Hand-over note after the customer visit.

The customer is a small maker of cleaning machines that sells through dealers to hotels, shops and offices. They want a self-driving dry floor cleaner that sweeps, vacuums and dust-mops hard floors, with some low carpet on the way. It works indoors among guests. Its looks must recall their mascot, a cat, and its state must be readable across a lobby.

Volume is 2,000 a year. It is a middle-priced machine: cost matters, but dealers look at the finish first.

What they need:

- It drives through a 650 mm aisle and parks in a bay 700 mm long and 850 mm high.
- Mass is 40 kg at most, with the battery.
- It cleans a strip at least 480 mm wide, and reaches the foot of a wall beside it.
- It drives at 0.7 m/s or more, climbs 7 degree ramps and crosses 15 mm sills.
- It cleans for 3 hours on a charge, on a 25.6 V supply at an average of 245 W, and recharges within 8 hours.
- It uses the dealers' present dock. Two sprung contacts, 93 and 120 mm above the floor, give 29.2 V and 5 A. The robot may stand 35 mm off to either side.
- It holds 3 litres of dust, pulls at least 15 kPa and filters its exhaust to H13.
- Cleaning staff empty it and free wound-up hair without tools.
- Staff can push it by hand, with grips at least 800 mm above the floor. The grips bear a 200 N lean, and a shut door bears a 100 N tug.
- A stop button, or any loss of power, halts it within 300 mm. IEC 63327 applies.

How it is made, and by whom, is open.

# The design

## What the brief loads

- **Ramp:** 36 kg × 9.81 × sin 7° = 43 N. On a 70 mm wheel radius that is 1.5 N m for each of two wheels, before brush drag.
- **Wheel:** half the weight is 177 N.
- **Lean:** 200 N down on a raised handle.
- **Suction:** a 19 kPa blower pulls on the dust chamber's lid with 0.019 × 183 × 156 = 542 N.
- **Energy:** 3 h × 245 W = 735 Wh.

## Choices that set the layout

| Question | Taken | Rejected, and why |
|---|---|---|
| Stance | Two drive wheels and one front castor | Two castors make four points, so an uneven floor unloads a drive wheel unless there is suspension |
| Drive | Motors in the hubs, no reducer | A geared motor resists being pushed by hand |
| Reaching the wall | Two side brushes feeding a 278 mm roller | A roller as wide as the body still stops short: its belt end takes 40 mm |
| Handle | Slides out 300 mm | A fixed one stands 990 mm high and misses the 850 mm bay |
| Lidar | In a slot round the front, 144 to 180 mm up | On the crown it looks over low obstacles |
| Mop | Hangs by its weight | A powered lift adds a motor and linkage to clear a 15 mm sill |
| Dust | Bag on a drawer | A bin brings hands into the dust |

The body is 490 mm wide. The brushes turn on centres 390 mm apart and reach 76 mm, so they sweep 542 mm. Each overlaps the roller's path by 20 mm.

## Wheels that also brake

Each hub motor gives 3 N m rated and 8 N m peak. At 109 rpm the 140 mm tyre runs at 0.80 m/s. The fixed axle overhangs its clamp by 34 mm to the tyre's middle: a lean that lifts the castor puts (353 + 200) / 2 = 277 N there, which gives the flatted, hollow section 36 MPa, low against 300 for C45 steel. Two 6002 bearings carry the wheel, and its lead leaves through the axle's 8 mm bore.

A friction brake would add a part to each wheel. Instead, relays short the windings when they fall back, so an emergency stop, a blown fuse or a flat battery brakes the robot. It still creeps on a ramp, so each wheel needs a friction brake after all, spring-applied and of 4 N m: a stop within 300 mm down 7° takes (36 × 0.8² / 0.6 + 43) × 0.07 / 2 = 2.8 N m before any delay. A held lever frees it with the windings for pushing. The stop button has two contacts. One drops the motors' main relay; the other drops the driver's enable and the brake relays.

## Sweeping gear that follows the floor

The roller head hangs on two trailing arms. It can drop 6 mm and rise 15 mm at the roller. Gauge wheels take its weight once the bristles have bent about 1 mm, so the roller cannot pull itself down. A 3,000 rpm motor drives it through 30 and 12 teeth: 1,200 rpm and 0.19 × 2.5 = 0.48 N m before belt loss.

The side brushes run at 100 rpm straight from gear motors, limited to 0.6 N m. The mop's arm lets its hinge rise 25 mm.

## Air path

Air passes from the nozzle through a 38 mm hose, the bag and an H13 cassette to the blower, and leaves by the rear door's grille. The blower draws through 19 holes of 7.5 mm. Their 839 mm² match the inlet's bore of about 33 mm, and they keep fingers out while the filter is removed. Suction pulls the ribbed lid onto its gasket.

## A handle that takes a lean

The slides tilt 37°, so a 200 N lean puts 120 N across them. The grips stand 322 mm beyond the upper guide. Two 30 × 20 × 1.8 mm tubes share 39 N m: 19,500 / 1,030 = 19 MPa. At the 6.2 mm lock holes, with a notch factor of 3, it is at most 19,500 × 3 / 844 = 69 MPa, against 170 for 6063-T6. The stop slot lies on their neutral line. A toothed plate locks the tubes stowed and raised.

## Frame and skin

A 6.35 mm aluminium base plate takes M5 threads directly. Posts carry a deck, which is also the lidar slot's roof, and a shelf for blower and handle mast. The covers carry little load.

| Pieces | Material | Process, and what it asks |
|---|---|---|
| Shells, ears, discs, hatches, doors, bumper, handle, dust chamber | ABS | Injection moulding: draft, even walls |
| Visor, light rings | PC | Injection moulding |
| Camera windows | PC | Die cutting: flat panes |
| Gauge wheels, slide guides | Acetal | Injection moulding |
| Tyres, blower rubbers | Natural rubber | Rubber moulding |
| Scraper, tube wiper; gaskets | Natural rubber; foam | Die cutting |
| Deck, shelf, mast and most small sheet pieces | Steel DC01 | Laser and bend: inner radius equal to thickness |
| Door arms and hinges, lock plate, bumper and head brackets, scraper strip | Steel S355 | Laser and bend |
| Base plate, bag drawer | Aluminium 5052-H32 | Laser; the drawer is folded |
| Posts, axle saddles, brush hubs | Aluminium 6061-T6 | Sawn bar |
| Roller housing, slide tubes, mop plate and arm, axle caps | Aluminium 6063-T6 | Extrusion: one section throughout |
| Wheel drums and covers | Aluminium A380 | Die casting, then turned seats |
| Axles; roller shaft | Steel C45; stainless 303 | Turning |
| Charging strips | Brass C260 | Laser, nickel plated |

At 2,000 a year, moulds suit the double-curved skins. Laser-cut and folded parts need no tool of their own.

Motors, blower, battery, castor, brushes, hose, sensors, computer and touchscreen are bought.

## Leads and hose

Fixed leads cross the deck and shelf in grommets. The touchscreen's lead runs down inside the left tube to a coiled cord, which follows the 300 mm stroke. The hose bends as the head floats.

## Building and servicing it

1. Castor, lower posts, wheels, roller head, side brush drives and bumper go onto the base plate.
2. Wheel driver, lidar, deck with the upper posts, boards and dust chamber follow, then shelf, blower and mast.
3. Covers close round the frame. Handle, doors, battery, side brushes and mop come last.

For the bag, staff open the rear door's quarter-turn latch and two thumb screws. For the roller, they tip out the left hatch, undo one thumb screw and pull. For a side brush, they raise the robot's front and undo one flat thumb screw from below. The battery needs a key for its rear retainer.

## Check against the brief

| Target | Verdict |
|---|---|
| 650 mm aisle | Met driving through, at 542 mm. Turning on the spot takes about 770 mm, so it must drive on or back out. Nothing senses what lies behind, so backing needs distance and cliff sensors at the tail |
| Bay 700 long, 850 high | Met: 610 and 750 mm |
| 40 kg | Met: 36 kg, which leaves 4 kg for the brakes and other changes |
| 480 mm strip, wall foot | Met: the brushes sweep 542 mm, 25 mm beyond each flank, and the mop's cloth covers 486 mm. Its plate is 470 mm wide for that; one of 380 mm would mop only about 400 mm |
| 0.7 m/s | Met: 0.80 m/s |
| 7° ramp | Met: 1.5 of 3 N m; brush drag to be tested |
| 15 mm sill | Probably missed; to be tested. With a third of the weight on its 60 mm wheels, the castor needs about 200 N; the motors peak at 2 × 8 / 0.07 = 229 N, and the tyres need a friction of nearly 0.9. The castor needs 80 mm wheels in a seat higher and further back, where it carries nearly a tenth more weight: about 160 N, and a friction of 0.7. The drive wheels need 43 / 55 = 0.8 at the sill's edge, so the robot must take it at a run, to be tested. The mop plate's upright front edge, 9 to 18 mm up, butts on the sill and needs a sloping nose |
| 3 h at 245 W | Met when new: 25.6 × 32 = 819 Wh, or 3.3 h. With over a tenth lost to age it is missed, so the buyer must say how long the battery has to last; a longer life needs a larger one. A 28.5 Ah battery, a ninth smaller, would give 730 Wh, or 2.98 h, with no reserve. Full suction takes 200 W of the 245 W, so it will shorten the run. Over 3 h the 819 Wh leave 28 W to hold the brakes off, to be tested |
| 8 h recharge | 32 Ah / 5 A = 6.4 h, but the electronics can take 2.8 A of the 5, and above 1 A it is missed. On the dock the controller therefore switches off the 12 V supply and the light rings, which can take 45 / 25.6 = 1.8 A, mutes the speakers and lets the motors' relays rest; the eyes stay lit. The draw that is left and the final taper are to be tested |
| Dock | Height and offset met: strips at 93 and 120 mm, 92 mm long, leave 92 / 2 − 35 = 11 mm. The bumper stands about 11 mm ahead of them, so the reach of the dock's contacts must be asked of the buyer |
| 3 litres | Not shown: about 3.2 litres, if the bag fills every corner. To be tested; if short, the chamber must grow |
| 15 kPa, H13 | Met by rating: 19 kPa at the blower, H13 cassette; suction at the nozzle and leaks past the filter's seal to be tested |
| No tools | Met for bag, filter, roller and side brushes. Flat thumb screws hold the side brushes and clear a 15 mm sill by 8 mm; the roller's kind would clear it by only 2 mm |
| Pushing, grips at 800 mm | Height met: 900 mm or more. With a dead battery the shorted motors drag, and the added brakes lock, until the held lever frees both |
| 200 N lean | Tubes met; guides, lock and mast to be worked out. The grips lie 195 mm behind the axle, so the castor lifts unless the mass centre is 200 × 195 / 353 = 110 mm ahead of it; with battery and wheels at the axle, that is unlikely, so the target is probably missed. Steeper slides or a shorter stroke must bring the raised grips forward to suit the mass centre, once worked out. The model below lacks this change, the wheels' friction brakes with their lever, the larger castor, the tail's sensors, the mop's sloping nose, the stronger latch parts and the bumper's soft nose, and stays unreleased until all are made and the open tests are passed |
| 100 N door tug | Missed at the door's top notch, where a tug puts 100 × 350 / 231 = 152 N on the latch. That bends its cam at 152 × 12 / 7.9 = 230 MPa and the keeper at about 135, against 140 for DC01. Both must be of S355; latch and door bosses to be tested |
| Stop in 300 mm | To be tested on the level, estimated at 0.2 m; missed on a ramp |
| IEC 63327 | To be tested |
| Mascot, readable state | To be judged on a sample: ears, lit eyes and two light rings |
| Middle price | Not costed; to be worked out before moulds are ordered |

Other trade-offs: the shorted motors alone let the robot creep on a ramp. The bumper moves only 8 mm, so it is a last sensor and no crash pad. Within 1 m of people whom the lidar or the cameras see, the computer holds the robot to 0.3 m/s, where it carries 36 × 0.3² / 2 = 1.6 J; at 0.8 m/s it would be 12 J. The bumper still needs a soft nose, thin enough for the strips still to reach the dock. Nose and speed are both to be tested. The mop stays down on carpet; if its drag there proves too great in a test, it needs a lift.

design.py (build123d, millimetres) builds the pieces and their assembly, and ends with product, the parts list, where each made piece names the folder of its shop programs. Its other words: bodies: what moves as one, the first standing still; joins: how the copies of a body hold; joints: a tree, each at 0 in the pose drawn; stops: copies that meet at the end of a range; couples: gears, screws, belts and cables; followers: pushed along until they touch; rolls: how it runs on the floor; springs: their two ends; cables: drawn only; order: each copy with the way it comes from, and how far; show: about six seconds of the product at work; along: threaded on before the wire is fixed; slings: cloth or cord fast to two bodies; yearly: how many are made in a year; spec: the ratings, loads, sizes and flows of such a product; drives: what moves each axis. Part 1 of 5:

FILE: design.py
"""A dry floor-cleaning robot. z is up, the face looks along -y, and the shells part at y = 0."""
import functools
import math
from itertools import accumulate

from build123d import *


SIDES = (1, -1)
FRONT, REAR = -1, 1
UP, DOWN, FORE, AFT = (0, 0, 1), (0, 0, -1), (0, -1, 0), (0, 1, 0)
ON_FLOOR = (Align.CENTER, Align.CENTER, Align.MIN)

# ---- Skin. Rows: height, half width, depth to the front, depth to the rear, fullness of the front and of the rear (2: an ellipse)
SKIN = [(25, 245.5, 260, 244, 2.95, 2.4), (90, 243.3, 254, 238, 2.6, 2.4), (140, 239, 245, 231, 2.3, 2.4), (180, 232, 235, 223, 2.1, 2.4),
        (230, 219, 221, 210, 2, 2.35), (290, 199, 201, 190, 1.95, 2.3), (345, 183, 184, 175, 1.9, 2.25), (390, 178, 178, 171, 1.9, 2.2),
        (430, 182, 181, 177, 1.9, 2.15), (470, 187, 185, 186, 1.95, 2.15), (545, 191, 188, 196, 2.05, 2.1), (610, 183, 178, 188, 2.1, 2.1),
        (660, 160, 155, 163, 2.1, 2.1), (700, 121, 116, 122, 2.1, 2.1), (725, 75, 72, 75, 2.05, 2.05), (739.3, 21, 20, 21, 2, 2)]
BROW, BROW_Z, BROW_W, BROW_H = 18, 679, 66, 26  # the swelling round the forehead camera
LEAN = 0.02  # draft of the flanks at the seam
SEAM, WALL = 0.3, 3.2  # half the gap between two covers; the shell's wall
LAP, LAP_PLAY, LAP_FROM, HANDLE_LAP = 2.2, 0.15, 92, 1.4  # how far a lip runs under the next cover, its play, and where it begins
SKIRT_Z, TAIL_Z, TAIL_Y = 37, 55, 122  # lower edge; it steps up behind the axle
SLOT_Z0, SLOT_Z1, SLOT_END, SLOT_LIP, SLOT_X = 144, 180, -17, 13, 213  # lidar slot: floor, roof, where it ends, its bevel, half width of its floor
HATCH_Y, HATCH_Z, HATCH_R = -107, 86, 7
VISOR = [(0, 453.5), (51, 456), (97, 464), (121, 476), (137, 495), (146, 519), (148, 545), (143, 570), (130, 592), (110, 608), (87, 618), (47, 625), (0, 627.5)]
VISOR_BEVEL, VISOR_PROUD = 6, 1.2  # the border that falls from the visor's face to the shell
VISOR_T, MASK_T, BOND, LEDGE = 2.2, 2, 0.1, 6  # bond: the glue line
EYE_X, EYE_Z, EYE_W, EYE_H, EYE_CUT, EYE_Y, EYE_YAW, EYE_T = 58, 542, 50, 63, 10, -170.5, 17, 2
FOREHEAD_Z, FOREHEAD_Y, FOREHEAD_PANE, FOREHEAD_RIM = 665, -149, (46, 20), (0, 659, 98, 44)  # rim: x, z, width, height
CHEST_X, CHEST_Z, CHEST_Y, CHEST_YAW, CHEST_TILT, CHEST_PANE, CHEST_RIM = 91, 429.5, -134, 28, 30, (68, 12), (91, 422, 78, 33)  # tilt: pane and camera look down at the floor
PANE_T = 1
DISC_Z, COLLAR_X, COLLAR_R, COLLAR_BORE, COLLAR_FOOT = 545, 194, 84, 77, (116, 150)  # foot: radius and x at which the flare has run into the head
RING_R, RING_T, DISC_R, DISC_X = 83, 2.5, 77, 213
WELL_R, WELL_TOP, WELL_FLOOR = 26, 737, 1.6  # well of the stop button
EAR_X, EAR_Z = 128, 684
EAR = [(-15, -52, 53, 28), (-1, -49, 48, 27), (14, -45, 40, 24), (28, -40, 30, 20), (40, -35, 19, 16), (48, -29, 7, 12), (52, -22, -4, 9)]  # height over the head, inner and outer edge, back
EAR_FACE, EAR_RAKE, EAR_WALL = -17.5, 0.4, 2
EAR_DISH = [(38, 1), (26, 20), (8, 35), (-10, 42), (-24, 34), (-33, 16), (-37, 2)]
DOOR = [(0, 70), (55, 70.5), (100, 75), (127, 92), (141, 135), (146, 200), (139, 270), (125, 340), (113, 400), (100, 442), (78, 477), (44, 501), (0, 509)]
DOOR_Z, DOOR_GAP, DOOR_T = 205, 1.6, 2.8  # the door stands on the battery panel
LATCH_Z, LATCH_Y, LATCH_DISH, LATCH_D = 373, 164.5, 35, 16
GRILLE_Z, GRILLE_PITCH, GRILLE_SLOT, GRILLE_W = 412, 8, 3.6, (99, 97, 94, 91, 88, 83, 77, 70, 60, 46)  # half length of each row of slots
GRIP_Z, GRIP_W, GRIP_H = 88, 114, 11
BUTTON_POCKET, BUTTON_Y, BUTTON_Z, BUTTON_W, BUTTON_H = (575, 64, 80), 186, 560, 54, 40  # pocket: z, width, height
HUMP = [(555, 128, 193, 122), (587, 146, 193.5, 139), (612, 151, 194, 157), (636, 151, 194, 172), (665, 140, 194, 180), (695, 112, 194, 186), (722, 60, 194, 191)]  # z, half width, y of the middle and of the corners
BUMPER_Z0, BUMPER_Z1, BUMPER_W0, BUMPER_W1, BUMPER_PROUD, BUMPER_WALL, BUMPER_TRAVEL = 39, 76, 205, 196, 11, 2.5, 8
STRIP_Z, STRIP_W, STRIP_H, STRIP_Y, STRIP_T, STUD_X = (93, 120), 92, 13, -257, 1.52, 30
SHELL_SCREWS = [(234, 110), (214, 220), (171.2, 405.65), (85, 712)]  # x, z
LINER_IN, LINER_OUT, LINER_T, LINER_SCREWS = (32, 52, -131), (213.5, 229), 2.5, ((42, 163), (222, 166))

# ---- Handle: it slides square to its screen
TILT, HANDLE_AT, STROKE = 37, (0, 124, 707), 300
HANDLE_PLANE = Plane(HANDLE_AT, (1, 0, 0), (0, math.sin(math.radians(TILT)), math.cos(math.radians(TILT))))
HANDLE = [(0, -79), (55, -78.5), (102, -74), (140, -60), (163, -32), (171, 5), (169, 43), (163, 70), (146, 85), (103, 90), (52, 91.5), (0, 92)]
HANDLE_SEAM, HANDLE_WALL, HANDLE_BACK, HANDLE_STEP, HUMP_TOP = -14, 2.5, -25, 0.5, -28
HANDLE_TOP = [(-14, 171, 0), (-10.5, 169, 0.7), (-7.5, 162, 2), (-5, 150, 3.8), (-3, 136, 6), (-1.4, 120, 8.5), (0, 104, 11)]  # height, half width, set-back of the long edges
HANDLE_BOTTOM = [(-14, 171, 0), (-18, 169.5, 1.2), (-22, 165, 4.5), (-25, 157, 10)]
GRIP_HOLE = (131, -5, 31, 88)
SCREEN, SCREEN_BODY, GLASS_T = (182, 121), (165, 104, 9), 1.2
HANDLE_SCREWS = [(104, -53), (138, 57), (55, 71)]
HANDLE_RIB_X, HANDLE_RIB_L, HANDLE_RIB_T, HANDLE_RIB_TAPER = 107, 72, 1.5, 0.4
HANDLE_PLATE, SCREEN_LEAD, SCREEN_SOCKET = (220, 90), 6, (8, 4.2, 16)  # lead: how far behind the left tube's middle it runs
CORD_AT, CORD_GRIP, WIPER, WIPER_T, WIPER_LIP = (36, -54), 10, (132, 50), 1.5, 0.2  # where the screen's coiled cord leaves the mast
TUBE_X, TUBE_W, TUBE_D, TUBE_L, TUBE_WALL, TUBE_PORT, TUBE_SLOT, PORT_THREAD = 42, 30, 20, 445, 1.8, 7, 5.6, 12
GUIDE_AT, GUIDE_H, GUIDE_SCREW, GUIDE_PLAY, MAST_X, STOP_AT = (-45, -159), 18, 17, 0.2, 60, -140
LOCK_AT, LOCK_TRAVEL, LOCK_TABS, LOCK_SPRING, LOCK_PEG, LOCK_TOOTH, LOCK_HOLE = -78, 4, ((-26, -16), (101, 111)), (6, 16), 3.2, 4.6, 6.2
SPEAKER_AT, SPEAKER_CUT, SPEAKER_PITCH = (122, 588), 48, 42
MAST_FOOT, MAST_SCREWS, BRIDGE_Z, BRIDGE_SCREWS = (-12, 96), [(78, 0), (78, 84)], 715, [(-15, 697), (15, 697)]

# ---- Frame
T, PLATE_T = 1.9, 3.04  # steel sheet of the light brackets, and of the deck, the shelf and what a hand loads
SIDE_GAP, LEAD_IN = 0.6, 0.5  # beside a swinging arm; the chamfer at the mouth of a seat
PIVOT_D, PIVOT_L, PIVOT_EDGE, PIVOT_PIN, PIVOT_SHOULDER = 7, 4.3, 0.3, 5, 6  # a sleeve, clamped by a shoulder screw whose shoulder fits the bracket's drilled hole
BASE_Z, BASE_T, BASE_FRONT, BASE_REAR, BASE_TAIL, WHEEL_WELL = 86, 6.35, -228, 226, 132, 25
BASE_TOP = BASE_Z + BASE_T
DECK_Z, SHELF_TOP, SHELF_REAR, KEEPER_SCREW, KEEPER_SET = 180.5, 388, 124, (30, 116), 3  # set: what its slots allow
DECK_TOP, SHELF_Z = DECK_Z + PLATE_T, SHELF_TOP - PLATE_T
POST, POST_THREAD, LOWER_POSTS, UPPER_POSTS = 20, 17, [(50, -100), (122, 144)], [(108, -50), (108, 112)]
LUG_H, LUG_HOLES = 17.65, [(-12, 13), (-28, 13)]  # the lugs that the shell screws pass through
FLOOR_T, PILLAR = 1.52, 50
FLOOR_Z = BASE_TOP + PILLAR
LIDAR_Y, LIDAR_W, LIDAR_PITCH, LIDAR_FOOT, FLOOR_PILLAR = -170, 48, 38, 2.5, (110, -78)
CATCH_AT, CATCH_SCREW, CATCH_MAGNET, CATCH_PEG = (222, -54), (-16, 20), (18, 75.5), 4  # a hatch's steel catch: its face; its screws; y from its middle and z of the magnets
CLIFF_AT, CLIFF_BODY, CLIFF_EARS = (58, -212), (16, 12, 9), 12
WHEEL_LEAD, SWITCH_LEAD, DECK_LEAD, DRIVER_LEAD, SHELF_LEAD, GROMMET_D, BUSH_D, WHEEL_BUSH_D = (116, 16), (100, -172), (72, -66), (110, -8), (135, -45), 30, 12.7, 25.4  # where the cables pass

# ---- Running gear
AXLE_Y, WHEEL_D, WHEEL_X, TYRE_W = 100, 140, 138, 40  # a wheel's sizes along its axle count from WHEEL_X
AXLE_Z = WHEEL_D / 2
DRUM_D, YOKE_D, MAGNET_D, STATOR_D, HUB_BOSS, HUB_PCD, HUB_SCREWS, HUB_THREAD = 113, 106, 96, 95, 40, 114, 6, 8
COVER_D, COVER_FACE, DRUM_END, DRUM_WALL, CAST_DRAFT = 122, 4, 44, 3, 0.025
WHEEL_BEARING, BEARING_AT = (15, 32, 9), (-3, 31)  # 6002-2RS
AXLE_END, AXLE_FLAT, AXLE_BORE, AXLE_COLLAR, LEAD_AT, LEAD_HOLE, STATOR_SEAT, STATOR_AT, STACK = -46, (6, -10), 8, 19, 11.5, 9.5, 17, 17, (11, 31)
CLAMP_X, CLAMP_W, CLAMP_L, CLAMP_HOLES, CAP_EAR = 109, 38, 50, (22, 38), -8.5
CASTOR_Y, CASTOR_D, CASTOR_TRAIL, CASTOR_W, CASTOR_TREAD = -186, 60, 18, 48, 17
BRUSH_X, BRUSH_Y, BRUSH_R, TUFTS, BRUSH_FACE, BRUSH_TURN = 195, -138, 76, 18, 61, 49
BRUSH_PILLARS, BRUSH_MOTOR_HOLES = [(-27, -11), (27, -11)], [(-13.42, 0.75), (13.42, 0.75), (-13.42, -14.75), (13.42, -14.75)]
HUB_AF, HUB_SPAN, HUB_BORE, HUB_SET, BRUSH_FLOOR = 14, (7, 31), (6.02, 22), 15, 3.5  # below the motor's face
ROLLER_Y, ROLLER_D, ROLLER_L, HEAD_X, HEAD_R, HEAD_WALL, HEAD_LIP = -55, 60, 278, 150, 33, 2.5, 15
ROLLER_Z = ROLLER_D / 2
HEAD_TOP = ROLLER_Z + HEAD_R + HEAD_WALL
HEAD_PORTS = [(-88, 57), (-92.5, 20), (-17.5, 38), (-22, 57)]  # y, z: the idle arm takes the first two, the drive plate the first three, the roller cover's thumb screw and dowel the last two
DOWEL, DOWEL_OUT, RUNNER_Z = (4, 10), 3.5, 8
GAUGE_X, GAUGE_AT, GAUGE_D, GAUGE_W, GAUGE_PLAY = 144, (6, 16.5), 30, 8, 0.2  # the gauge wheels take the head's weight once the bristles have bent 1 mm
HEAD_PIVOT, HEAD_STOP, HEAD_FLOAT, HEAD_BRACKET_HOLES = (-150, 64), 22, (-3.5, 9), [(-15, -13), (-15, 13)]
ROLLER_BEARING, HOUSING_D, HOUSING_L, HOUSING_PCD, SHAFT_AF, SHAFT_JOURNALS, SHAFT_END = (8, 22, 7), 38, 10, 30, 10, (8.008, 7.99), 175  # 608-2RS, tight at the pulley and sliding at the cover
BEARING_SINK = 0.3  # the roller's bearings lie below the face of their housings, so that no ring rubs on a plate
SHAFT_FLOAT = 1  # end play between the roller shaft's shoulder and the cover's bearing
BELT_PITCH, BELT_TEETH, BELT_W, PULLEY_TEETH, BELT_C, BELT_LEAN, PULLEY_X = 3, 68, 9, (30, 12), 69.97, 22, -155  # HTD 3M
MOTOR_D, MOTOR_L, MOTOR_PCD, GUARD_R, GUARD_L, GUARD_WALL, GUARD_SCREWS = 42, 76, 32, (20.5, 22.5), 27, 1.8, [(16, 26), (50, -27)]
THROAT, THROAT_R, NOZZLE_SCREWS, NOZZLE_TOP, NOZZLE_WALL, SPIGOT_D, SPIGOT_L, HOSE_D = (104, 36), 12, (112, 44), 90, 2.5, 38, 22, 43
SCRAPER_Z, SCRAPER_H, SCRAPER_T, SCRAPER_X = 22, 27, 2, range(-126, 127, 42)
SCRAPER_PAD, NOZZLE_RIB = 2, 3  # they thicken the housing's wall under the screws
MOP_Y, MOP_W, MOP_D, MOP_Z, MOP_H, MOP_SCREWS = 283, 470, 106, 9, 9, (36, 40)
MOP_PIVOT, MOP_HINGE_Z, MOP_ARM_W, MOP_STOP, MOP_FLOAT, MOP_PITCH, PIN_D, PIN_WASHER = (217, 35), 28.5, 55, 17, (-6, 22), (-15, 8), 6, (12, 6.4, 1.6)
HANGER_SCREWS = [(16, 184), (16, 208)]
BUMPER_X, BUMPER_POST_Z, BUMPER_WEB, BUMPER_SEAT, BUMPER_BRACKET, BUMPER_SCREW, BUMPER_RIB, BUMPER_RIM = 100, 65, -226, -245, (44, 40), (15, 18), 13, -246
SWITCH_Z, SWITCH_GAP = 49.5, 0.2  # gap: between bumper and plunger at rest

# ---- Air path, battery and electronics
CHAMBER_W, CHAMBER_Y, CHAMBER_Z, CHAMBER_R, CHAMBER_WALL, CHAMBER_RIM, CHAMBER_DRAFT = 190, (-47, 125.5), (215, 378), 14, 3.5, 6, 0.01
INLET_Z, CHAMBER_SCREWS, LID_SCREW_Z, FILTER_Z, FILTER_H, GASKET_T, GASKET_GAP = 312, (240, 352), 296, 352, 20, 3, 2
FILTER_SEAL, BLOWER_GASKET, OUTLET_D = (4, 2.8), (5, 3.4), 40  # foam: free, and squeezed
OUTLET_HOLE, OUTLET_PITCH = 7.5, 9  # the outlet is a grid, which keeps fingers from the impeller while the filter is out
HOSE_PATH, HOSE_BEND, HOSE_AT_DECK = [(ROLLER_Y, NOZZLE_TOP + SPIGOT_L), (ROLLER_Y, 135), (-139, INLET_Z), (CHAMBER_Y[0] - 2, INLET_Z)], 45, -78
BLOWER_Y, BLOWER_D, BLOWER_Z, BLOWER_H, BLOWER_CAN, BLOWER_PAD, SILENCER_R, SILENCER_WALL, SILENCER_SCREWS = 58, 90, 384, 78, 50, 5, 53, 2.5, (86, 86)
BATTERY_W, BATTERY_Y, BATTERY_H, BATTERY_SOCKET, MAIN_SWITCH, TRAY_H = 199.5, (4, 205), 85, (34, 110), (72, 150), 40
PLUG_NOSE, PLUG_BODY, PLUG_EARS, PLUG_FLANGE, PLUG_BUSH = (20, 10, 9), (26, 14, 18), 19, 2.5, (5.2, 3, 3)  # the battery's plug: width, height, depth; it floats on two rubber bushes
BATTERY_PAD, BATTERY_PAD_T, RETAINER_SET = (150, 90), 1.8, 3  # set: what the retainers' slots allow
DRAWER_W, DRAWER_T, DRAWER_PULL, COLLAR_Y, COLLAR_NECK = 167, 1.52, (60, 44), -40, 46  # the bag's drawer; the face of its front wall, and the neck of the collar in it
RETAINER_W, RETAINER_H, RETAINER_SCREW, ANGLE_FOOT, MAGNET_AT = 120, 46, 30, 13, (45, 130)
DOOR_PIVOT, DOOR_OPEN, DOOR_NECK, DOOR_STOP, DOOR_BOSSES, DOOR_TAB = (194, 158), 80, (51, 65), (14, 200), [(94, 183, 219), (94, 167, 263)], 18
HINGE_X, HINGE_SCREWS, CAM_Y, CAM_L = 112, (134, 158), 153.4, 22
POWER_AT, POWER_SIZE, CONTROL_AT, CONTROL_SIZE, BOARD_EDGE, BOARD_LIFT, BOARD_T = (0, -157), (180, 80), (-160, 0), (78, 150), 4, 8, 1.6
COMPUTER_AT, COMPUTER_SIZE, DRIVER_AT, DRIVER_SIZE, DRIVER_HOLES = (160, 0), (70, 104), (146, -36), (108, 68), (98, 48)
CAMERA, CAMERA_EARS, CAMERA_BACK, CAMERA_FOOT = (72, 20, 18), 43, 3, [(-6.5, 6), (6.5, 6)]
RING_FLOOR, RING_SCREW_R, RING_BOARD, RING_PLUG = 184, 63, (72, 55), (0, -62)
POWER_PLUGS = {"battery": (71, 31), "wheels": (49, 31), "blower": (9, 31), "roller": (-13, 31), "brake": (-42, 31), "driver": (-70, 32), "control": (-82, 6), "stop": (-70, -33), "charge": (83, -2), "computer": (83, -20)}
CONTROL_PLUGS = {"supply": (-29, -24), "computer": (32, 52), "battery": (32, 32), **{name: (25 - 12.5 * k, -66) for k, name in enumerate(("right brush", "right switch", "left brush", "left switch"))},
                 "right cliff": (32, -52), "left cliff": (-29, -56), **{f"{hand} {load}": (x, y) for hand, x in (("left", 32), ("right", 23)) for load, y in (("eye", -26), ("ring", -12), ("speaker", 12))}}
POWER_PROPS, CONTROL_PROPS = [(27, 36), (0, -36)], [(35, 0), (-35, 0)]  # standoffs between the corners
COMPUTER_PITCH, DRIVER_PITCH, DRIVER_SOCKET, FUSE_AT = 13, 18, (14, 5, 15), (71, 16)  # pitches of their sockets

# ---- Bought units, to their data sheets
BRUSH_DRIVE_D, BRUSH_DRIVE_GEARS, BRUSH_DRIVE_CAN, BRUSH_DRIVE_CAN_L, BRUSH_DRIVE_OFF, BRUSH_DRIVE_RING = 37, 24, 34.5, 30.8, 7, 31
BRUSH_DRIVE_SHAFT, BRUSH_DRIVE_FLAT, BRUSH_DRIVE_SHAFT_L, BRUSH_DRIVE_FLAT_L, BRUSH_DRIVE_BOSS, BRUSH_DRIVE_BOSS_H = 6, 5.5, 21, 12, 12, 6
SWITCH_BODY, SWITCH_FLANGE, SWITCH_PLUNGER, SWITCH_FREE, SWITCH_TRAVEL = (15, 11, 22), (19, 14, 1.5), 5, 12.5, 9  # it trips at 1.5
STOP_D, STOP_COLLAR, STOP_COLLAR_H, STOP_HEAD, STOP_HEAD_H, STOP_RISE, STOP_TRAVEL, STOP_THREAD, STOP_NUT_H, STOP_DEEP = 16, 20, 5, 30, 14, 27, 4, 9.5, 4, 28
STOP_PANEL, STOP_TAB = 2, (4.4, 6.65, 6)
PULLEYS = {30: (27.89, 32, 20, 7.5, 8, 4, 5), 12: (10.7, 14.5, 12, 7, 5, 3, 3)}  # by teeth: over the teeth, flange, hub, hub length, bore, set screw and its length
PULLEY_FACE, PULLEY_FLANGE, BELT_BACK, BELT_LAND, BELT_TOOTH = 10.3, 1.2, 0.799, 0.381, [(0.354, 1.148), (0.653, 0.944), (0.877, 0.553), (1.1, 0)]
SPEAKER_W, SPEAKER_DEEP, SPEAKER_TRAY, SPEAKER_FLANGE, SPEAKER_HOLE, SPEAKER_MAGNET, SPEAKER_PLATE = 52, 32, 18, 0.8, 3.4, (40, 20, 8), 3
INSERT_D, INSERT_L = 5.6, 8  # hole and length of the heat-set insert M4
CLINCH = {3: (4.2, 6.3, 1.5), 4: (5.4, 7.9, 2)}  # self-clinching nuts: hole, across, high
HEADS = {"ISO4762": {4: (7, 4, 3), 5: (8.5, 5, 4)}, "ISO7380": {3: (5.7, 1.65, 2), 4: (7.6, 2.2, 2.5)}, "TAPPING": {2.9: (5.5, 2.4, 0), 3.5: (6.6, 2.9, 0)}}  # across, high, key


# ================================================================ Shapes that the pieces share
def polar(r, degrees, at=(0, 0)):
    return at[0] + r * math.cos(math.radians(degrees)), at[1] + r * math.sin(math.radians(degrees))


def both(points):
    """Each point and its twin on the other side."""
    return [(s * p[0], *p[1:]) for p in points for s in SIDES]


def corners(at, size, edge=0):
    return [(at[0] + i * (size[0] / 2 - edge), at[1] + j * (size[1] / 2 - edge)) for i in SIDES for j in SIDES]


def rod(a, b, d, d_end=None):
    """A cylinder, or a cone, from a to b."""
    a, b = Vector(a), Vector(b)
    place = Plane(a, z_dir=b - a)
    return Solid.make_cylinder(d / 2, (b - a).length, place) if d_end in (None, d) else Solid.make_cone(d / 2, d_end / 2, (b - a).length, place)


def block(x, y, z):
    return Solid.make_box(abs(x[1] - x[0]), abs(y[1] - y[0]), abs(z[1] - z[0]), Plane((min(x), min(y), min(z))))


def at_y(y):
    """A sketch plane whose u and v are x and z; it looks forward."""
    return Plane.XZ.offset(-y)


def rounded(points):
    """A closed outline through (u, v) or (u, v, corner radius)."""
    with BuildSketch() as outline:
        with BuildLine():
            Polyline([p[:2] for p in points], close=True)
        make_face()
        for p in points:
            if len(p) > 2:
                fillet(outline.vertices().sort_by_distance((*p[:2], 0))[0], p[2])
    face = outline.sketch.face()
    return face if face.normal_at().Z > 0 else -face


def panel(w, h, r, at=(0, 0)):
    with BuildSketch() as outline:
        with Locations(at):
            RectangleRounded(w, h, r)
    return outline.sketch.face()


def between(*faces):
    """A straight-sided solid through outlines that are alike."""
    return Solid.make_loft([f.outer_wire() for f in faces], ruled=True)


def oval(half, grow=0.0, stretch=1.0):
    """A smooth outline, symmetric about u = 0, through the points of its right half (from below), grown outward."""
    points = [Vector(u * stretch, v) for u, v in half + [(-u, v) for u, v in half[-2:0:-1]]]
    ways = [((b - p).normalized() + (p - a).normalized()).normalized() for a, p, b in zip(points[-1:] + points, points, points[1:] + points[:1])]
    spans = [0.0]
    for a, b in zip(half + half[-2::-1], half[1:] + half[-2::-1]):
        spans.append(spans[-1] + math.dist(a, b))
    return Face(Wire([Edge.make_spline([p + Vector(w.Y, -w.X) * grow for p, w in zip(points, ways)], periodic=True, parameters=spans)]))


def window(half, grow, side, y0, y1, draft=0.025):
    """The outline carried through the skin of that side from y0 to y1, opening outward."""
    return between(*[at_y(y) * oval(half, grow + draft * side * (y - (y0 + y1) / 2)) for y in (y0, y1)])


def rib(x, z, y_tip, y_root, t=1.4):
    """An upright rib along y, drafted toward its tip."""
    more = 0.01 * abs(y_root - y_tip)
    return between(*[at_y(y) * rounded([(x - t / 2 - g, z[0] - g), (x + t / 2 + g, z[0] - g), (x + t / 2 + g, z[1] + g), (x - t / 2 - g, z[1] + g)]) for y, g in ((y_tip, 0), (y_root, more))])


def arc_slot(centre, r, start, sweep, width):
    with BuildSketch() as slot:
        SlotArc(Edge.make_three_point_arc(*[polar(r, start + sweep * k / 2, centre) for k in range(3)]), width)
    return slot.sketch


def stop_slot(centre, r, at, span, pin):
    """The slot in an arm that swings through span past a fixed pin, which stands at the angle at."""
    spare = math.degrees(0.1 / r)
    return arc_slot(centre, r, at - span[1] + spare, span[1] - span[0] - 2 * spare, pin + 0.2)


# ---------------------------------------------------------------- The skin
SKIN_RUN = [sum(math.dist(a[:2], b[:2]) for a, b in zip(SKIN[:k], SKIN[1:])) for k in range(len(SKIN))]


@functools.cache
def skin_bends():
    """Second derivatives of the natural spline through each column of SKIN."""
    u, bends = SKIN_RUN, [[0.0] * 6 for _ in SKIN]
    for _ in range(60):
        for k in range(1, len(SKIN) - 1):
            a, b = u[k] - u[k - 1], u[k + 1] - u[k]
            bends[k] = [(6 * ((r - q) / b - (q - p) / a) - a * m - b * n) / (2 * (a + b)) for p, q, r, m, n in zip(*SKIN[k - 1:k + 2], bends[k - 1], bends[k + 1])]
    return bends


def skin_row(u, inset=0.0):
    """The row at the distance u up the flank, moved inward by inset."""
    if inset:
        here, ahead = skin_row(u), skin_row(u + 0.01)
        rate = [(b - a) / (ahead[0] - here[0]) for a, b in zip(here, ahead)]
        drop = inset * rate[1] / math.hypot(1, rate[1])
        return [here[0] + drop, *(here[i] + rate[i] * drop - inset * math.hypot(1, rate[i]) for i in (1, 2, 3)), *here[4:]]
    k = max(0, min(sum(r <= u for r in SKIN_RUN), len(SKIN) - 1) - 1)
    h = SKIN_RUN[k + 1] - SKIN_RUN[k]
    t = (u - SKIN_RUN[k]) / h
    return [(1 - t) * p + t * q + h * h / 6 * (((1 - t) ** 3 - 1 + t) * m + (t ** 3 - t) * n) for p, q, m, n in zip(*SKIN[k:k + 2], *skin_bends()[k:k + 2])]


def solve(f, low, high):
    """Where the rising function f passes zero."""
    for _ in range(40):
        low, high = ((low + high) / 2, high) if f((low + high) / 2) < 0 else (low, (low + high) / 2)
    return low


def skin_at(z, inset=0.0):
    return solve(lambda u: skin_row(u, inset)[0] - z, -10, SKIN_RUN[-1])


def skin_point(row, side, degrees):
    z, half, deep, n = row[0], row[1], row[2 if side == FRONT else 3], row[4 if side == FRONT else 5]
    c, s = polar(1, degrees)
    q = (abs(c) ** n + abs(s) ** n) ** (-1 / n)
    x, y = (half - LEAN * deep * s * q) * c * q, deep * s * q
    brow = BROW * math.exp(-((z - BROW_Z) / BROW_H) ** 2 - abs(x / BROW_W) ** 3) * s * (side == FRONT)
    return Vector(x, side * (y + brow), z)


def skin_y(x, z, side, inset=0.0):
    row = skin_row(skin_at(z, inset), inset)
    return skin_point(row, side, solve(lambda t: abs(x) - skin_point(row, side, t).X, 0, 90)).Y


@functools.cache
def skin(side, inset, z0, z1):
    """The front or rear half of the body as a solid, from z0 to z1; it reaches a little past the seam."""
    u0, u1 = skin_at(z0), skin_at(z1)
    count, past, wires = max(round((u1 - u0) / 19), 5), 2 + abs(inset) / 3, []
    for k in range(count + 1):
        row = skin_row(u0 + (u1 - u0) * k / count, inset)
        over = math.degrees(past / row[1])
        points = [skin_point(row, side, -over + (180 + 2 * over) * i / 22) for i in range(23)]
        points = [Vector(p.X, -side * past, p.Z) if p in (points[0], points[-1]) else p for p in points]
        ways = [Vector(-LEAN, side, 0), Vector(-LEAN, -side, 0)]
        reach = (points[1] - points[0]).length
        wires.append(Wire([Edge.make_spline(points, [w * reach for w in ways], parameters=list(range(23)), scale=False), Edge.make_line(points[-1], points[0])]))
    return Solid.make_loft(wires)


def skin_arcs(z, inset, sides=(FRONT, REAR)):
    """The skin's outline at one height as a chain of arcs, for a plate that follows it."""
    row = skin_row(skin_at(z, inset), inset)
    with BuildSketch() as outline:
        with BuildLine():
            for side in sides:
                for start in range(0, 180, 30):
                    ThreePointArc([tuple(skin_point(row, side, start + step))[:2] for step in (0, 15, 30)])
            if len(sides) == 1:
                Line((-row[1], 0), (row[1], 0))
        make_face()
    return outline.sketch


def skin_normal(x, z):
    """A point of the front skin and the outward normal there."""
    p, a, b = (Vector(x + i, skin_y(x + i, z + k, FRONT), z + k) for i, k in ((0, 0), (0.1, 0), (0, 0.1)))
    return p, (a - p).cross(b - p).normalized()


# ---------------------------------------------------------------- Folded sheet
def flange_planes(a, b, angle, t):
    """For a bend that starts along a to b, with the flange to the right: the plane of that line, its bend axis, and the plane of the flange's underside."""
    a, b = Vector(a), Vector(b)
    start = Plane((a + b) / 2, (a - b).normalized(), (0, 0, 1))
    axis = Axis(start.origin + Vector(0, 0, 2 * t if angle > 0 else -t), start.x_dir)
    swing = lambda v: v.rotate(Axis((0, 0, 0), axis.direction), angle)
    return start, axis, Plane(axis.position + swing(start.origin - axis.position), start.x_dir, swing(start.z_dir))


def folded(flat, t=T, flanges=(), holes=(), place=Plane.XY):
    """A sheet of thickness t on the plane place. flanges: (a, b, angle, sketch), bent to an inner radius of t; the sketch's u runs along the bend
    and its v away from it. holes, drilled after bending: (mouth, direction, diameter, tapped)."""
    with BuildPart() as part:
        extrude(place * flat, t, dir=place.z_dir)
        for a, b, angle, sketch in flanges:
            start, axis, end = flange_planes(a, b, angle, t)
            half = math.dist(a, b) / 2
            edge = start * Face(Wire.make_polygon([(-half, 0, 0), (half, 0, 0), (half, 0, t), (-half, 0, t)]))
            add(place * Solid.revolve(edge, abs(angle), axis if angle > 0 else -axis))
            add([place * Solid.extrude(end * face, end.z_dir * t) for face in sketch.faces()])
        if holes:
            add([rod(Vector(p) - Vector(way) * 0.1, Vector(p) + Vector(way) * (t + 0.1), d) for p, way, d, _ in holes], mode=Mode.SUBTRACT)
    return part.part


def pierced(outline, *holes):
    """An outline less holes, each (diameter, centres) or a sketch."""
    with BuildSketch() as flat:
        add(outline)
        for hole in holes:
            if isinstance(hole, tuple):
                with Locations(*hole[1]):
                    Circle(hole[0] / 2, mode=Mode.SUBTRACT)
            else:
                add(hole, mode=Mode.SUBTRACT)
    return flat.sketch


def tab(w, h, r=3):
    """A plain flange with rounded corners."""
    return rounded([(-w / 2, 0), (w / 2, 0), (w / 2, h, r), (-w / 2, h, r)])


def tapped(d, points, way=DOWN):
    return [(tuple(p), tuple(way), d, True) for p in points]


def clinched(d, points, way=DOWN):
    """Drilled holes for clinch nuts."""
    return [(tuple(p), tuple(way), CLINCH[d][0], False) for p in points]


def pin_holes(points, way):
    """Drilled holes for the shoulders of pivot screws."""
    return [(tuple(p), tuple(way), PIVOT_PIN, False) for p in points]


def slots(points, d, play, degrees=90):
    """Holes of diameter d, drawn out by play."""
    with BuildSketch() as row:
        with Locations(*points):
            SlotCenterToCenter(play, d, rotation=degrees)
    return row.sketch


def level(points, z):
    return [(*p, z) for p in points]


def other_hand(flat, t=T, flanges=(), holes=(), place=Plane.XY):
    """The same sheet mirrored in x."""
    flip = lambda v: (-v[0], *v[1:])
    back = Plane(flip(tuple(place.origin)), flip(tuple(-place.x_dir)), flip(tuple(place.z_dir)))
    return dict(flat=flat.mirror(Plane.YZ), t=t, place=back, holes=[(flip(p), flip(way), d, tap) for p, way, d, tap in holes],
                flanges=[(flip(b), flip(a), angle, sketch.mirror(Plane.YZ)) for a, b, angle, sketch in flanges])


# ================================================================ Shells and covers. A body function gives the outside at inset 0 and the room inside at inset WALL.
CROWN = SKIN[-1][0]
FACE_DEPTH = VISOR_T + MASK_T + 2 * BOND
EAR_ROOT, EAR_WAY = skin_normal(EAR_X, EAR_Z)
EAR_PLANE = Plane(EAR_ROOT, (EAR_WAY.Z, 0, -EAR_WAY.X), EAR_WAY)
FOREHEAD_PLANE = Plane((0, FOREHEAD_Y, FOREHEAD_Z), (1, 0, 0), FORE)
FOREHEAD_SEAT = FOREHEAD_Y + WALL + 1 + CAMERA[2] - 2


def yawed(x, y, z, degrees):
    """A plane that looks forward and outward, its v upward."""
    c, s = polar(1, math.copysign(degrees, x))
    return Plane((x, y, z), (c, s, 0), (s, -c, 0))


def collar_section(inset):
    """In x and the radius."""
    rim, foot = (COLLAR_X - inset, COLLAR_R - inset), (COLLAR_FOOT[1] - 0.7 * inset, COLLAR_FOOT[0] - 0.7 * inset)
    with BuildSketch() as section:
        with BuildLine():
            SagittaArc(rim, foot, 4.5)
            Polyline(foot, (foot[0] - 15, foot[1] - 15), (foot[0] - 15, 0), (rim[0], 0), rim)
        make_face()
    return section.sketch


def collars(side, inset):
    """The two flared seats of the side discs."""
    with BuildPart() as collar:
        with BuildSketch(Plane.XY.offset(DISC_Z)):
            add(collar_section(inset))
        revolve(axis=Axis((0, 0, DISC_Z), (1, 0, 0)))
    half = collar.part.rotate(Axis((0, 0, DISC_Z), (1, 0, 0)), 180 * (side == REAR)) & block((0, 300), (-side * (1 + inset / 4), side * 300), (0, 900))
    return [half, half.mirror(Plane.YZ)]


def seam_section(inset):
    """The left half of the body where the shells meet, in x and z."""
    u0, u1 = skin_at(LAP_FROM - 12), skin_at(CROWN - 0.3)
    flank = [(row[1], row[0]) for k in range(61) for row in [skin_row(u0 + (u1 - u0) * k / 60, inset)]]
    with BuildSketch() as section:
        with BuildLine():
            Spline(flank)
            Polyline(flank[-1], (0, flank[-1][1]), (0, flank[0][1]), flank[0])
        make_face()
        with Locations((0, DISC_Z)):
            add([collar_section(inset), collar_section(inset).mirror(Plane.XZ)])
    return section.sketch


def seam_lap(outer, inner, y0, y1, z0, z1, less=0.0):
    """A band of the wall between two insets, broken at the screws, the discs and the stop button"""
    with BuildSketch() as band:
        add(seam_section(outer))
        add(seam_section(inner), mode=Mode.SUBTRACT)
        add(rounded([(WELL_R + 4 + less, z0 + less), (300, z0 + less), (300, z1), (WELL_R + 4 + less, z1)]), mode=Mode.INTERSECT)
        with Locations((COLLAR_X, DISC_Z)):
            Rectangle(30 + 2 * less, 2 * (COLLAR_R + 4), mode=Mode.SUBTRACT)
        for x, z in SHELL_SCREWS:
            with Locations((x, z)):
                Circle(14 + less, mode=Mode.SUBTRACT)
    left = [Solid.extrude(at_y(y0) * face, (0, y1 - y0, 0)) for face in band.faces()]
    return left + [solid.mirror(Plane.YZ) for solid in left]


def seam_lip(z0, z1):
    return seam_lap(WALL / 2 + LAP_PLAY, WALL - 0.2, -SEAM, SEAM + LAP, z0, z1, 0.5)


def stadium(x, z, w, h, grow):
    """Twenty points round a slot."""
    reach = (w - h) / 2
    end = [polar(h / 2 + grow, a, (reach, 0)) for a in range(-90, 91, 30)] + [(reach * k, h / 2 + grow) for k in (0.7, 0, -0.7)]
    return [(x + s * u, z + s * v) for s in SIDES for u, v in end]


def funnel(floor, pane, rim, inset):
    """The recess of a camera: from its flat floor out through the rim on the skin."""
    grow, back = 0.65 * inset, Vector(0, inset, 0)
    near = [floor.from_local_coords((u, v, 0)) + back for u, v in stadium(0, 0, *pane, 1 + grow)]
    on_skin = [Vector(u, skin_y(*plain, FRONT), v) + back for (u, v), plain in zip(stadium(*rim, grow), stadium(*rim, 0))]
    out = floor.offset(max(floor.to_local_coords(p).Z for p in on_skin) + 3)
    far = [a + (b - a) * (out.to_local_coords(a).Z / (out.to_local_coords(a).Z - out.to_local_coords(b).Z)) for a, b in zip(near, on_skin)]
    spans = [0, *accumulate(((q - p).length + 4 * (s - r).length) / 5 for p, q, r, s in zip(far, far[1:] + far, near, near[1:] + near))]
    return Solid.make_loft([Wire([Edge.make_spline(p, periodic=True, parameters=spans)]) for p in (near, far)], ruled=True)


def cameras():
    return [(FOREHEAD_PLANE, FOREHEAD_PANE, FOREHEAD_RIM), *((Plane(yawed(s * CHEST_X, CHEST_Y, CHEST_Z, CHEST_YAW).location * Rot(CHEST_TILT, 0, 0)), CHEST_PANE, (s * CHEST_RIM[0], *CHEST_RIM[1:])) for s in SIDES)]


def crown_hole(grow=0.0):
    return rod((0, 0, BRIDGE_Z), (0, 0, CROWN + 60), 2 * (WELL_R + SEAM + grow))


def screw_post(x, z, r, y_tip, y_root):
    """A screw boss along y, tied to the wall beside it over its full width."""
    out = math.degrees(math.atan2(max(z - DISC_Z, 0), x))
    ends = []
    for y, grow in ((y_tip, 0), (y_root, 0.01 * abs(y_root - y_tip))):
        with BuildSketch(at_y(y)) as end:
            with Locations(polar(15, out, (x, z))):
                SlotCenterToCenter(30, 2 * (r + grow), rotation=out)
        ends.append(end.sketch.face())
    return between(*ends)


INSERT_SPOTS = both([(x, SEAM - T * (k % 2 == 0), z) for k, (x, z) in enumerate(SHELL_SCREWS)])  # a lug of the frame lies before every other one


def front_posts(spots):
    """Hollow bosses for the inserts of the shell screws"""
    return [screw_post(x, z, INSERT_D / 2 + 1.6, y, -100).cut(rod((x, y + 1, z), (x, y - INSERT_L, z), INSERT_D), rod((x, y - INSERT_L, z), (x, -101, z), INSERT_D - 0.2, INSERT_D - 1.9))
            for x, y, z in spots]


def disc_bore(grow=0.0):
    return [rod((s * 300, 0, DISC_Z), (s * (COLLAR_X - 12), 0, DISC_Z), 2 * (COLLAR_BORE + grow)) for s in SIDES]


@functools.cache
def front_body(inset):
    with BuildPart() as body:
        add(skin(FRONT, inset, SLOT_Z1 - 6 - inset, CROWN))
        add(collars(FRONT, inset))
        add(window(VISOR, 0.65 * inset, FRONT, -95, -205) - skin(FRONT, FACE_DEPTH + inset, 435, 650), mode=Mode.SUBTRACT)
        forehead, _, chest = cameras()
        recess = funnel(*chest, inset)
        add([funnel(*forehead, inset), recess, recess.mirror(Plane.YZ)], mode=Mode.SUBTRACT)
    return body.part


@functools.cache
def front_trim():
    """The front shell's openings, and its bosses and ribs"""
    posts = front_posts(INSERT_SPOTS[2:])
    posts += [rod((x, FOREHEAD_SEAT, FOREHEAD_Z), (x, -165, FOREHEAD_Z), 5.6, 6.4) - rod((x, FOREHEAD_SEAT, FOREHEAD_Z), (x, -165, FOREHEAD_Z), 2.35, 1.7) for x in (-CAMERA_EARS, CAMERA_EARS)]
    posts += [rib(x, (DECK_TOP + 0.4, DECK_TOP + 22), skin_y(x, SLOT_Z1, FRONT) + 20, skin_y(x, SLOT_Z1, FRONT) - 12) for x in (-140, -80, 80, 140)]
    lenses = [Solid.extrude(floor.offset(0.5) * panel(w - 5, h - 3, h / 2 - 1.6), (0, WALL + 2, 0)) for floor, (w, h), _ in cameras()]
    return posts, [*lenses, crown_hole(), *disc_bore(), window(VISOR, -LEDGE, FRONT, -95, -205)]


def make_front_shell(drilled=True):
    posts, holes = front_trim()
    with BuildPart() as shell:
        add(front_body(0))
        add(front_body(WALL), mode=Mode.SUBTRACT)
        add(block((-300, 300), (-300, -SEAM), (SLOT_Z1, 800)), mode=Mode.INTERSECT)
        add(front_body(WALL / 2) & Compound(posts))
        add(holes, mode=Mode.SUBTRACT)
        add(seam_lip(SLOT_Z1, CROWN))
        if drilled:  # for the ears' screws
            add([rod(p - way * 6, p + way * 2, 4) for p, way in ear_holes()], mode=Mode.SUBTRACT)
    return shell.part


def ear_holes():
    return [(Vector(s * EAR_ROOT.X, EAR_ROOT.Y, EAR_ROOT.Z), Vector(s * EAR_WAY.X, EAR_WAY.Y, EAR_WAY.Z)) for s in SIDES]


def hump(inset):
    """The back of the head rises to the seat of the handle."""
    wires = []
    for z, half, middle, corner in HUMP:
        x, y, r = half - 1.15 * inset, corner - 1.15 * inset, 13 - inset
        with BuildSketch(Plane.XY.offset(z)) as section:
            with BuildLine():
                Polyline((-x, y), (-x - 0.04 * (y - 30), 30), (x + 0.04 * (y - 30), 30), (x, y))
                ThreePointArc((x, y), (0, middle - inset), (-x, y))
            make_face()
            fillet(section.vertices().sort_by(Axis.Y)[-2:], r)
        wires.append(section.sketch.face().outer_wire())
    return Solid.make_loft(wires)


def button_pocket(inset):
    z, w, h = BUTTON_POCKET
    return between(*[at_y(y) * rounded([(-u, z - v, 20 + g), (u, z - v, 20 + g), (u, z + v, 7 + g), (-u, z + v, 7 + g)])
                     for y, g in ((BUTTON_Y - inset, inset - 2), (BUTTON_Y + 15, inset + 1)) for u, v in [(w / 2 + g, h / 2 + g)]])


@functools.cache
def rear_body(inset):
    wells = [screw_post(x, z, 3.8 + 0.65 * inset, -10 if inset == WALL else SEAM + WALL - inset, 110) if inset else rod((x, SEAM + WALL, z), (x, 110, z), 7.6, 9.8) for x, z in both(SHELL_SCREWS)]
    with BuildPart() as body:
        add(skin(REAR, inset, SKIRT_Z - 6 - inset, CROWN))
        add([*collars(REAR, inset), hump(inset)])
        add(HANDLE_PLANE * block((-250, 250), (-150, 200), (HUMP_TOP - inset, 150)), mode=Mode.SUBTRACT)
        add(window(DOOR, inset, REAR, 110, 260) - skin(REAR, DOOR_T + BOND + inset, 50, 530), mode=Mode.SUBTRACT)
        add([button_pocket(inset), *wells], mode=Mode.SUBTRACT)
    return body.part

def skirt_line():
    """All that lies behind the seam and above the rear shell's lower edge."""
    edge = rounded([(SEAM, SKIRT_Z), (TAIL_Y, SKIRT_Z, 12), (TAIL_Y + 14, TAIL_Z, 16), (300, TAIL_Z), (300, 800), (SEAM, 800)])
    return Solid.extrude(Plane.YZ.offset(-300) * edge, (600, 0, 0))


def speaker_holes():
    """A wedge of small holes under each rear corner of the handle."""
    return both([(133 - 4 * i, 624 - 4 * k) for k in range(8) for i in range(12 - round(1.5 * k))])


def make_rear_shell():
    holes = [rod((x, -1, z), (x, SEAM + WALL + 1, z), 4.5) for x, z in both(SHELL_SCREWS)]
    holes += [rod((x, 130, z), (x, 200, z), 2) for x, z in speaker_holes()]
    top, low = (HANDLE_PLANE.from_local_coords((0, s * (TUBE_D / 2 + 1), HUMP_TOP - WALL * (s > 0))).Z for s in (-1, 1))
    holes += [Solid.extrude(at_y(70) * panel(TUBE_W + 2, top - low, 1.5, (s * TUBE_X, (top + low) / 2)), (0, 70, 0)) for s in SIDES]
    holes.append(Solid.extrude(at_y(BUTTON_Y - 5) * button_outline(1, LOCK_TRAVEL * 0.7), (0, 6, 0)))
    with BuildPart() as shell:
        add(rear_body(0))
        add(rear_body(WALL), mode=Mode.SUBTRACT)
        add(skirt_line(), mode=Mode.INTERSECT)
        add([*holes, *disc_bore(), window(DOOR, -LEDGE, REAR, 110, 260), crown_hole()], mode=Mode.SUBTRACT)
        add(seam_lap(WALL / 2, WALL + 1.3, 0, SEAM + LAP + 0.3, LAP_FROM, CROWN), mode=Mode.SUBTRACT)
    return shell.part


def flat_tube_wiper():
    """Its lips wipe the slide tubes, and keep a spill out of the body"""
    tubes = [panel(TUBE_W - 2 * WIPER_LIP, TUBE_D - 2 * WIPER_LIP, 2, (s * TUBE_X, 0)) for s in SIDES]
    return dict(flat=pierced(panel(*WIPER, 6), *tubes), t=WIPER_T, place=Plane.XY.offset(HUMP_TOP - WALL - WIPER_T))


def make_tube_wiper():
    return folded(**flat_tube_wiper())


def button_outline(grow, rise=0.0):
    u, v = BUTTON_W / 2 + grow, BUTTON_H / 2 + grow
    return rounded([(-u, BUTTON_Z - v, 15 + grow), (u, BUTTON_Z - v, 15 + grow), (u, BUTTON_Z + v + rise, 3.5 + grow), (-u, BUTTON_Z + v + rise, 3.5 + grow)])


def bumper_outline(grow, drop=0.0):
    return rounded([(s * (w + grow), z, r + grow) for s, w, z, r in ((-1, BUMPER_W0, BUMPER_Z0 - grow - drop, 6), (1, BUMPER_W0, BUMPER_Z0 - grow - drop, 6), (1, BUMPER_W1, BUMPER_Z1 + grow, 13), (-1, BUMPER_W1, BUMPER_Z1 + grow, 13))])


def hatch_outline(grow, drop=0.0, past=0.0):
    """Seen from the side."""
    low, rear = SKIRT_Z - grow - drop, grow + past - SEAM
    return rounded([(HATCH_Y - grow, low), (rear, low), (rear, HATCH_Z + grow), (HATCH_Y - grow, HATCH_Z + grow, HATCH_R + grow)])


def slot_bevel(inset):
    wires = []
    for z, depth in ((SLOT_Z0 - 13, -10), (SLOT_Z0, SLOT_LIP)):
        row = skin_row(skin_at(z, depth), depth)
        points = [skin_point(row, FRONT, 180 * i / 22) - Vector(0, 0, 1.1 * inset) for i in range(23)]
        wires.append(Wire([Edge.make_spline(points, parameters=list(range(23))), Edge.make_line(points[-1], points[0])]))
    return Solid.make_loft(wires, ruled=True)


@functools.cache
def lower_body(inset):
    end = SLOT_END + inset
    slot = Solid.extrude(Plane.YZ.offset(-300) * rounded([(-300, SLOT_Z0 - 12 - inset), (end, SLOT_Z0 - 12 - inset, 13 + inset), (end, 200), (-300, 200)]), (600, 0, 0))
    pads = [between(*[at_y(y) * panel(STRIP_W + 2 * g, STRIP_H + 2 * g, STRIP_H / 2 + g - 0.1, (0, z)) for y, g in ((STRIP_Y + inset, 1 - 0.8 * inset), (STRIP_Y + 22, 3 - 0.8 * inset))]) for z in STRIP_Z]
    with BuildPart() as body:
        add(skin(FRONT, inset, SKIRT_Z - 6 - inset, SLOT_Z1 + 6 + inset))
        add(pads)
        add(slot - slot_bevel(inset), mode=Mode.SUBTRACT)
    return body.part


def slot_floor_outline(gap):
    return skin_arcs(SLOT_Z0, SLOT_LIP - 1 + gap, (FRONT,))


def slot_floor_room():
    return Solid.extrude(Plane.XY.offset(SLOT_Z0 - 9) * slot_floor_outline(0).face(), (0, 0, 9.2))


def hatch_openings(grow=0.0):
    return [Solid.extrude(Plane.YZ.offset(s * 215) * hatch_outline(2 * SEAM + grow, 50, 10), (s * 80, 0, 0)) for s in SIDES]


def make_lower_cover():
    posts = front_posts(INSERT_SPOTS[:2])
    x, z = LINER_SCREWS[1]
    posts += [rod((s * x, SLOT_END + 2, z), (s * x, SLOT_END + 11, z), 6.2, 6) for s in SIDES]
    holes = [rod((s * x, SLOT_END - 1, z), (s * x, SLOT_END + 12, z), 2.2, 2.4) for s in SIDES]
    posts += [rib(s * 70, span, BASE_FRONT + 8, -260) for s in SIDES for span in ((BASE_Z - 7, BASE_Z - 0.4), (BASE_TOP + 0.4, BASE_TOP + 12))]
    holes += [rod((s * STUD_X, STRIP_Y - 1, z), (s * STUD_X, STRIP_Y + 5, z), 4.8) for s in SIDES for z in STRIP_Z]
    holes.append(between(at_y(-170) * bumper_outline(1, 8), at_y(-280) * bumper_outline(2, 8)))
    holes += hatch_openings()
    with BuildPart() as cover:
        add(lower_body(0))
        add(lower_body(WALL), mode=Mode.SUBTRACT)
        add(block((-300, 300), (-300, -SEAM), (SKIRT_Z, SLOT_Z1 - 2 * SEAM)), mode=Mode.INTERSECT)
        add(lower_body(WALL / 2) & Compound(posts))
        add(holes, mode=Mode.SUBTRACT)
        add([slot_floor_room(), block((-SLOT_X, SLOT_X), (-40, 0), (SLOT_Z0, DECK_Z))], mode=Mode.SUBTRACT)
        add(seam_lip(LAP_FROM, SLOT_Z1 - 1))
    return cover.part


# ---------------------------------------------------------------- Face
def eye_outline(grow):
    u, v = EYE_W / 2 + grow, EYE_H / 2 + grow
    cut = EYE_CUT + 0.6 * grow
    return rounded([(s * a, s * b) for s in SIDES for a, b in ((u, cut - v), (u, v - cut), (u - cut, v), (cut - u, v))])


EYE_PLANES = [yawed(s * EYE_X, EYE_Y, EYE_Z, EYE_YAW) for s in SIDES]


def face_skin(inset):
    return skin(FRONT, inset, 435, 650)


def visor_rim(grow, inset):
    """The visor's outline, laid on the skin."""
    edge = oval(VISOR, grow).edge()
    points = [edge @ (k / 48) for k in range(48)]
    return Wire([Edge.make_spline([Vector(p.X, skin_y(p.X, p.Y, FRONT, inset), p.Y) for p in points], periodic=True, parameters=list(range(49)))])


def make_visor():
    foot, crest = visor_rim(VISOR_BEVEL / 4, VISOR_PROUD / 4), visor_rim(-1.5 * VISOR_BEVEL, -1.5 * VISOR_PROUD)
    rims = [foot, crest, *(rim.moved(Pos(0, -20, 0)) for rim in (crest, foot))]
    bevel = Solid(Shell([Face.make_surface_from_curves(a.edge(), b.edge()) for a, b in zip(rims, rims[1:] + rims[:1])])).fix()
    with BuildPart() as visor:
        add(window(VISOR, -2 * SEAM, FRONT, -95, -205))
        add(face_skin(-VISOR_PROUD), mode=Mode.INTERSECT)
        add(face_skin(VISOR_T), mode=Mode.SUBTRACT)
        add(bevel, mode=Mode.SUBTRACT)
    return visor.part


def mask_body(inset):
    """The black dish behind the visor, with a flat pocket for each eye."""
    pockets = []
    for plane in EYE_PLANES:
        floor = plane.offset(-inset)
        pockets.append(between(floor * eye_outline(0.4 + inset), Pos(0, -14, 0) * (floor * eye_outline(1.4 + inset))))
    return face_skin(VISOR_T + BOND + inset).cut(*pockets)


def make_face_mask():
    with BuildPart() as mask:
        add(window(VISOR, -2 * SEAM, FRONT, -95, -205))
        add(mask_body(0), mode=Mode.INTERSECT)
        add(mask_body(MASK_T), mode=Mode.SUBTRACT)
        add([rod(p.origin - Vector(0, 3, 0), p.origin + Vector(0, 6, 0), 14) for p in EYE_PLANES], mode=Mode.SUBTRACT)
    return mask.part


def make_eye_display():
    with BuildPart() as tile:
        extrude(eye_outline(0), EYE_T)
        with Locations((0, 0, -2.5)):
            Box(7, 5, 5)  # socket
    return tile.part


def pane_outline(size):
    return panel(*size, size[1] / 2 - 0.05)


def make_forehead_window():
    with BuildPart() as pane:
        extrude(pane_outline(FOREHEAD_PANE), PANE_T)
    return pane.part


def make_chest_window():
    with BuildPart() as pane:
        extrude(pane_outline(CHEST_PANE), PANE_T)
    return pane.part


# ---------------------------------------------------------------- Ears; z is square to the head, y points rearward
def ear_body(inset):
    wires = []
    for w, u0, u1, back in EAR[:-1] if inset else EAR:
        w -= inset * (1 if w > 40 else 0.3 if w > 0 else 1)
        face = EAR_FACE + EAR_RAKE * w + 2 * inset
        mid, half, deep = face + 2.5, (u1 - u0) / 2 - 1.1 * inset, back - 1.15 * inset
        points = []
        for k in range(24):
            c, s = polar(1, 15 * k)
            q = (abs(c) ** 2.4 + abs(s) ** 2.4) ** (-1 / 2.4)
            points.append(((u0 + u1) / 2 + half * c * q, mid + s * q * (max(deep - mid, 2) if s > 0 else 4.5), w))
        wires.append(Wire([Edge.make_spline(points, periodic=True, parameters=list(range(25)))]))
    return split(Solid.make_loft(wires), ear_face(2 * inset), keep=Keep.BOTTOM, mode=Mode.PRIVATE)


def ear_face(depth):
    return Plane((0, EAR_FACE + depth, 0), (1, 0, 0), (0, -1, EAR_RAKE))


def head_under_ear(inset):
    return EAR_PLANE.to_local_coords(skin(FRONT, inset, 615, CROWN - 4))


@functools.cache
def make_left_ear():
    dish = [Vector(u, EAR_FACE + 2 + EAR_RAKE * (w - 5), w - 5) for u, w in EAR_DISH]
    sill = Edge.make_three_point_arc(dish[-1], Vector(0, EAR_FACE + 2 + EAR_RAKE * 3, 3), dish[0])
    boss = rod((0, 0, -25), (0, 0, 45), 6.4, 7.4) - rod((0, 0, -1), (0, 0, 32), 3, 2.45)
    with BuildPart() as ear:
        add(ear_body(0))
        add(ear_body(EAR_WALL) - boss, mode=Mode.SUBTRACT)
        add(Solid.extrude(Face(Wire([Edge.make_spline(dish), sill])), (0, -0.25, 8)), mode=Mode.SUBTRACT)
        add(Solid.extrude(Face.extrude(sill, (0, -4, 0)), (0, 0, 7)), mode=Mode.SUBTRACT)
        add(head_under_ear(-BOND), mode=Mode.SUBTRACT)
    return ear.part


def make_right_ear():
    return mirror(make_left_ear(), Plane.YZ)


def make_stop_well():
    rise = WELL_TOP - BRIDGE_Z
    with BuildPart() as well:
        with BuildSketch(Plane.XZ):
            add(rounded([(8.1, 0), (WELL_R - 1, 0, 3), (WELL_R, rise), (WELL_R - WELL_FLOOR, rise), (WELL_R - 1 - WELL_FLOOR, WELL_FLOOR, 1.5), (8.1, WELL_FLOOR)]))
        revolve()
    return well.part


# ---------------------------------------------------------------- Side discs; z points outward, from the rim of the collar
RING_DEPTH = COLLAR_X - RING_FLOOR
RING_SCREWS = [polar(RING_SCREW_R, a) for a in (90, 210, 330)]


def turned(profile):
    """A half section (r, z) about the z axis."""
    return Solid.revolve(Plane.XZ * rounded(profile), 360, Axis.Z)


def make_light_ring():
    r = COLLAR_BORE - 0.15
    with BuildPart() as ring:
        with BuildSketch(Plane.XZ):
            add(rounded([(45, -RING_DEPTH), (r - 0.6, -RING_DEPTH), (r + 0.65, -WALL - 0.9), (r + 0.65, -WALL - 0.15), (r, -WALL - 0.15), (r, 0), (RING_R, 0), (RING_R, RING_T - 0.6), (RING_R - 0.6, RING_T),
                         (r - 1.9, RING_T), (r - 2.6, 2 - RING_DEPTH), (45, 2 - RING_DEPTH)]))  # the bead snaps behind the collar's lip
        revolve()
        with Locations(*RING_SCREWS):
            Hole(1.7)
    return ring.part


def make_side_disc():
    rise = DISC_X - COLLAR_X
    with BuildPart() as disc:
        with BuildSketch(Plane.XZ):
            with BuildLine():
                TangentArc((0, rise), (DISC_R, RING_T + 1), tangent=(1, 0))
                Polyline((DISC_R, RING_T + 1), (DISC_R, RING_T), (DISC_R - 3, RING_T))
                TangentArc((0, rise - 2.4), (DISC_R - 3, RING_T), tangent=(1, 0))
                Line((0, rise - 2.4), (0, rise))
            make_face()
        revolve()
        seat = 2 + BOARD_T - RING_DEPTH
        add([rod((*p, seat), (*p, 7), 5.6, 5.9) for p in RING_SCREWS])
        add([rod((*p, seat), (*p, 4.5), 2.4, 2.25) for p in RING_SCREWS], mode=Mode.SUBTRACT)
    return disc.part


def make_ring_board():
    with BuildPart() as board:
        with BuildSketch():
            Circle(RING_BOARD[0])
            Circle(RING_BOARD[1], mode=Mode.SUBTRACT)
            with Locations(*RING_SCREWS):
                Circle(1.6, mode=Mode.SUBTRACT)
        extrude(amount=BOARD_T)
    return board.part


# ---------------------------------------------------------------- Rear door and battery panel
def rear_skin(inset):
    return skin(REAR, inset, 50, 530)


def door_body(inset):
    dish = rod((0, LATCH_Y - inset, LATCH_Z), (0, LATCH_Y + 20, LATCH_Z), 2 * (LATCH_DISH - 2 + inset), 2 * (LATCH_DISH + 4 + inset))
    return rear_skin(inset).cut(dish)


def grille():
    """Rows of slots, broken by upright bars."""
    slots = []
    for k, reach in enumerate(GRILLE_W):
        for a, b in ((1.5, 32), (35, 65), (68, 100)):
            if min(b, reach) - a > 6:
                slots += [panel(min(b, reach) - a, GRILLE_SLOT, 1.5, (s * (a + min(b, reach)) / 2, GRILLE_Z + k * GRILLE_PITCH)) for s in SIDES]
    return slots
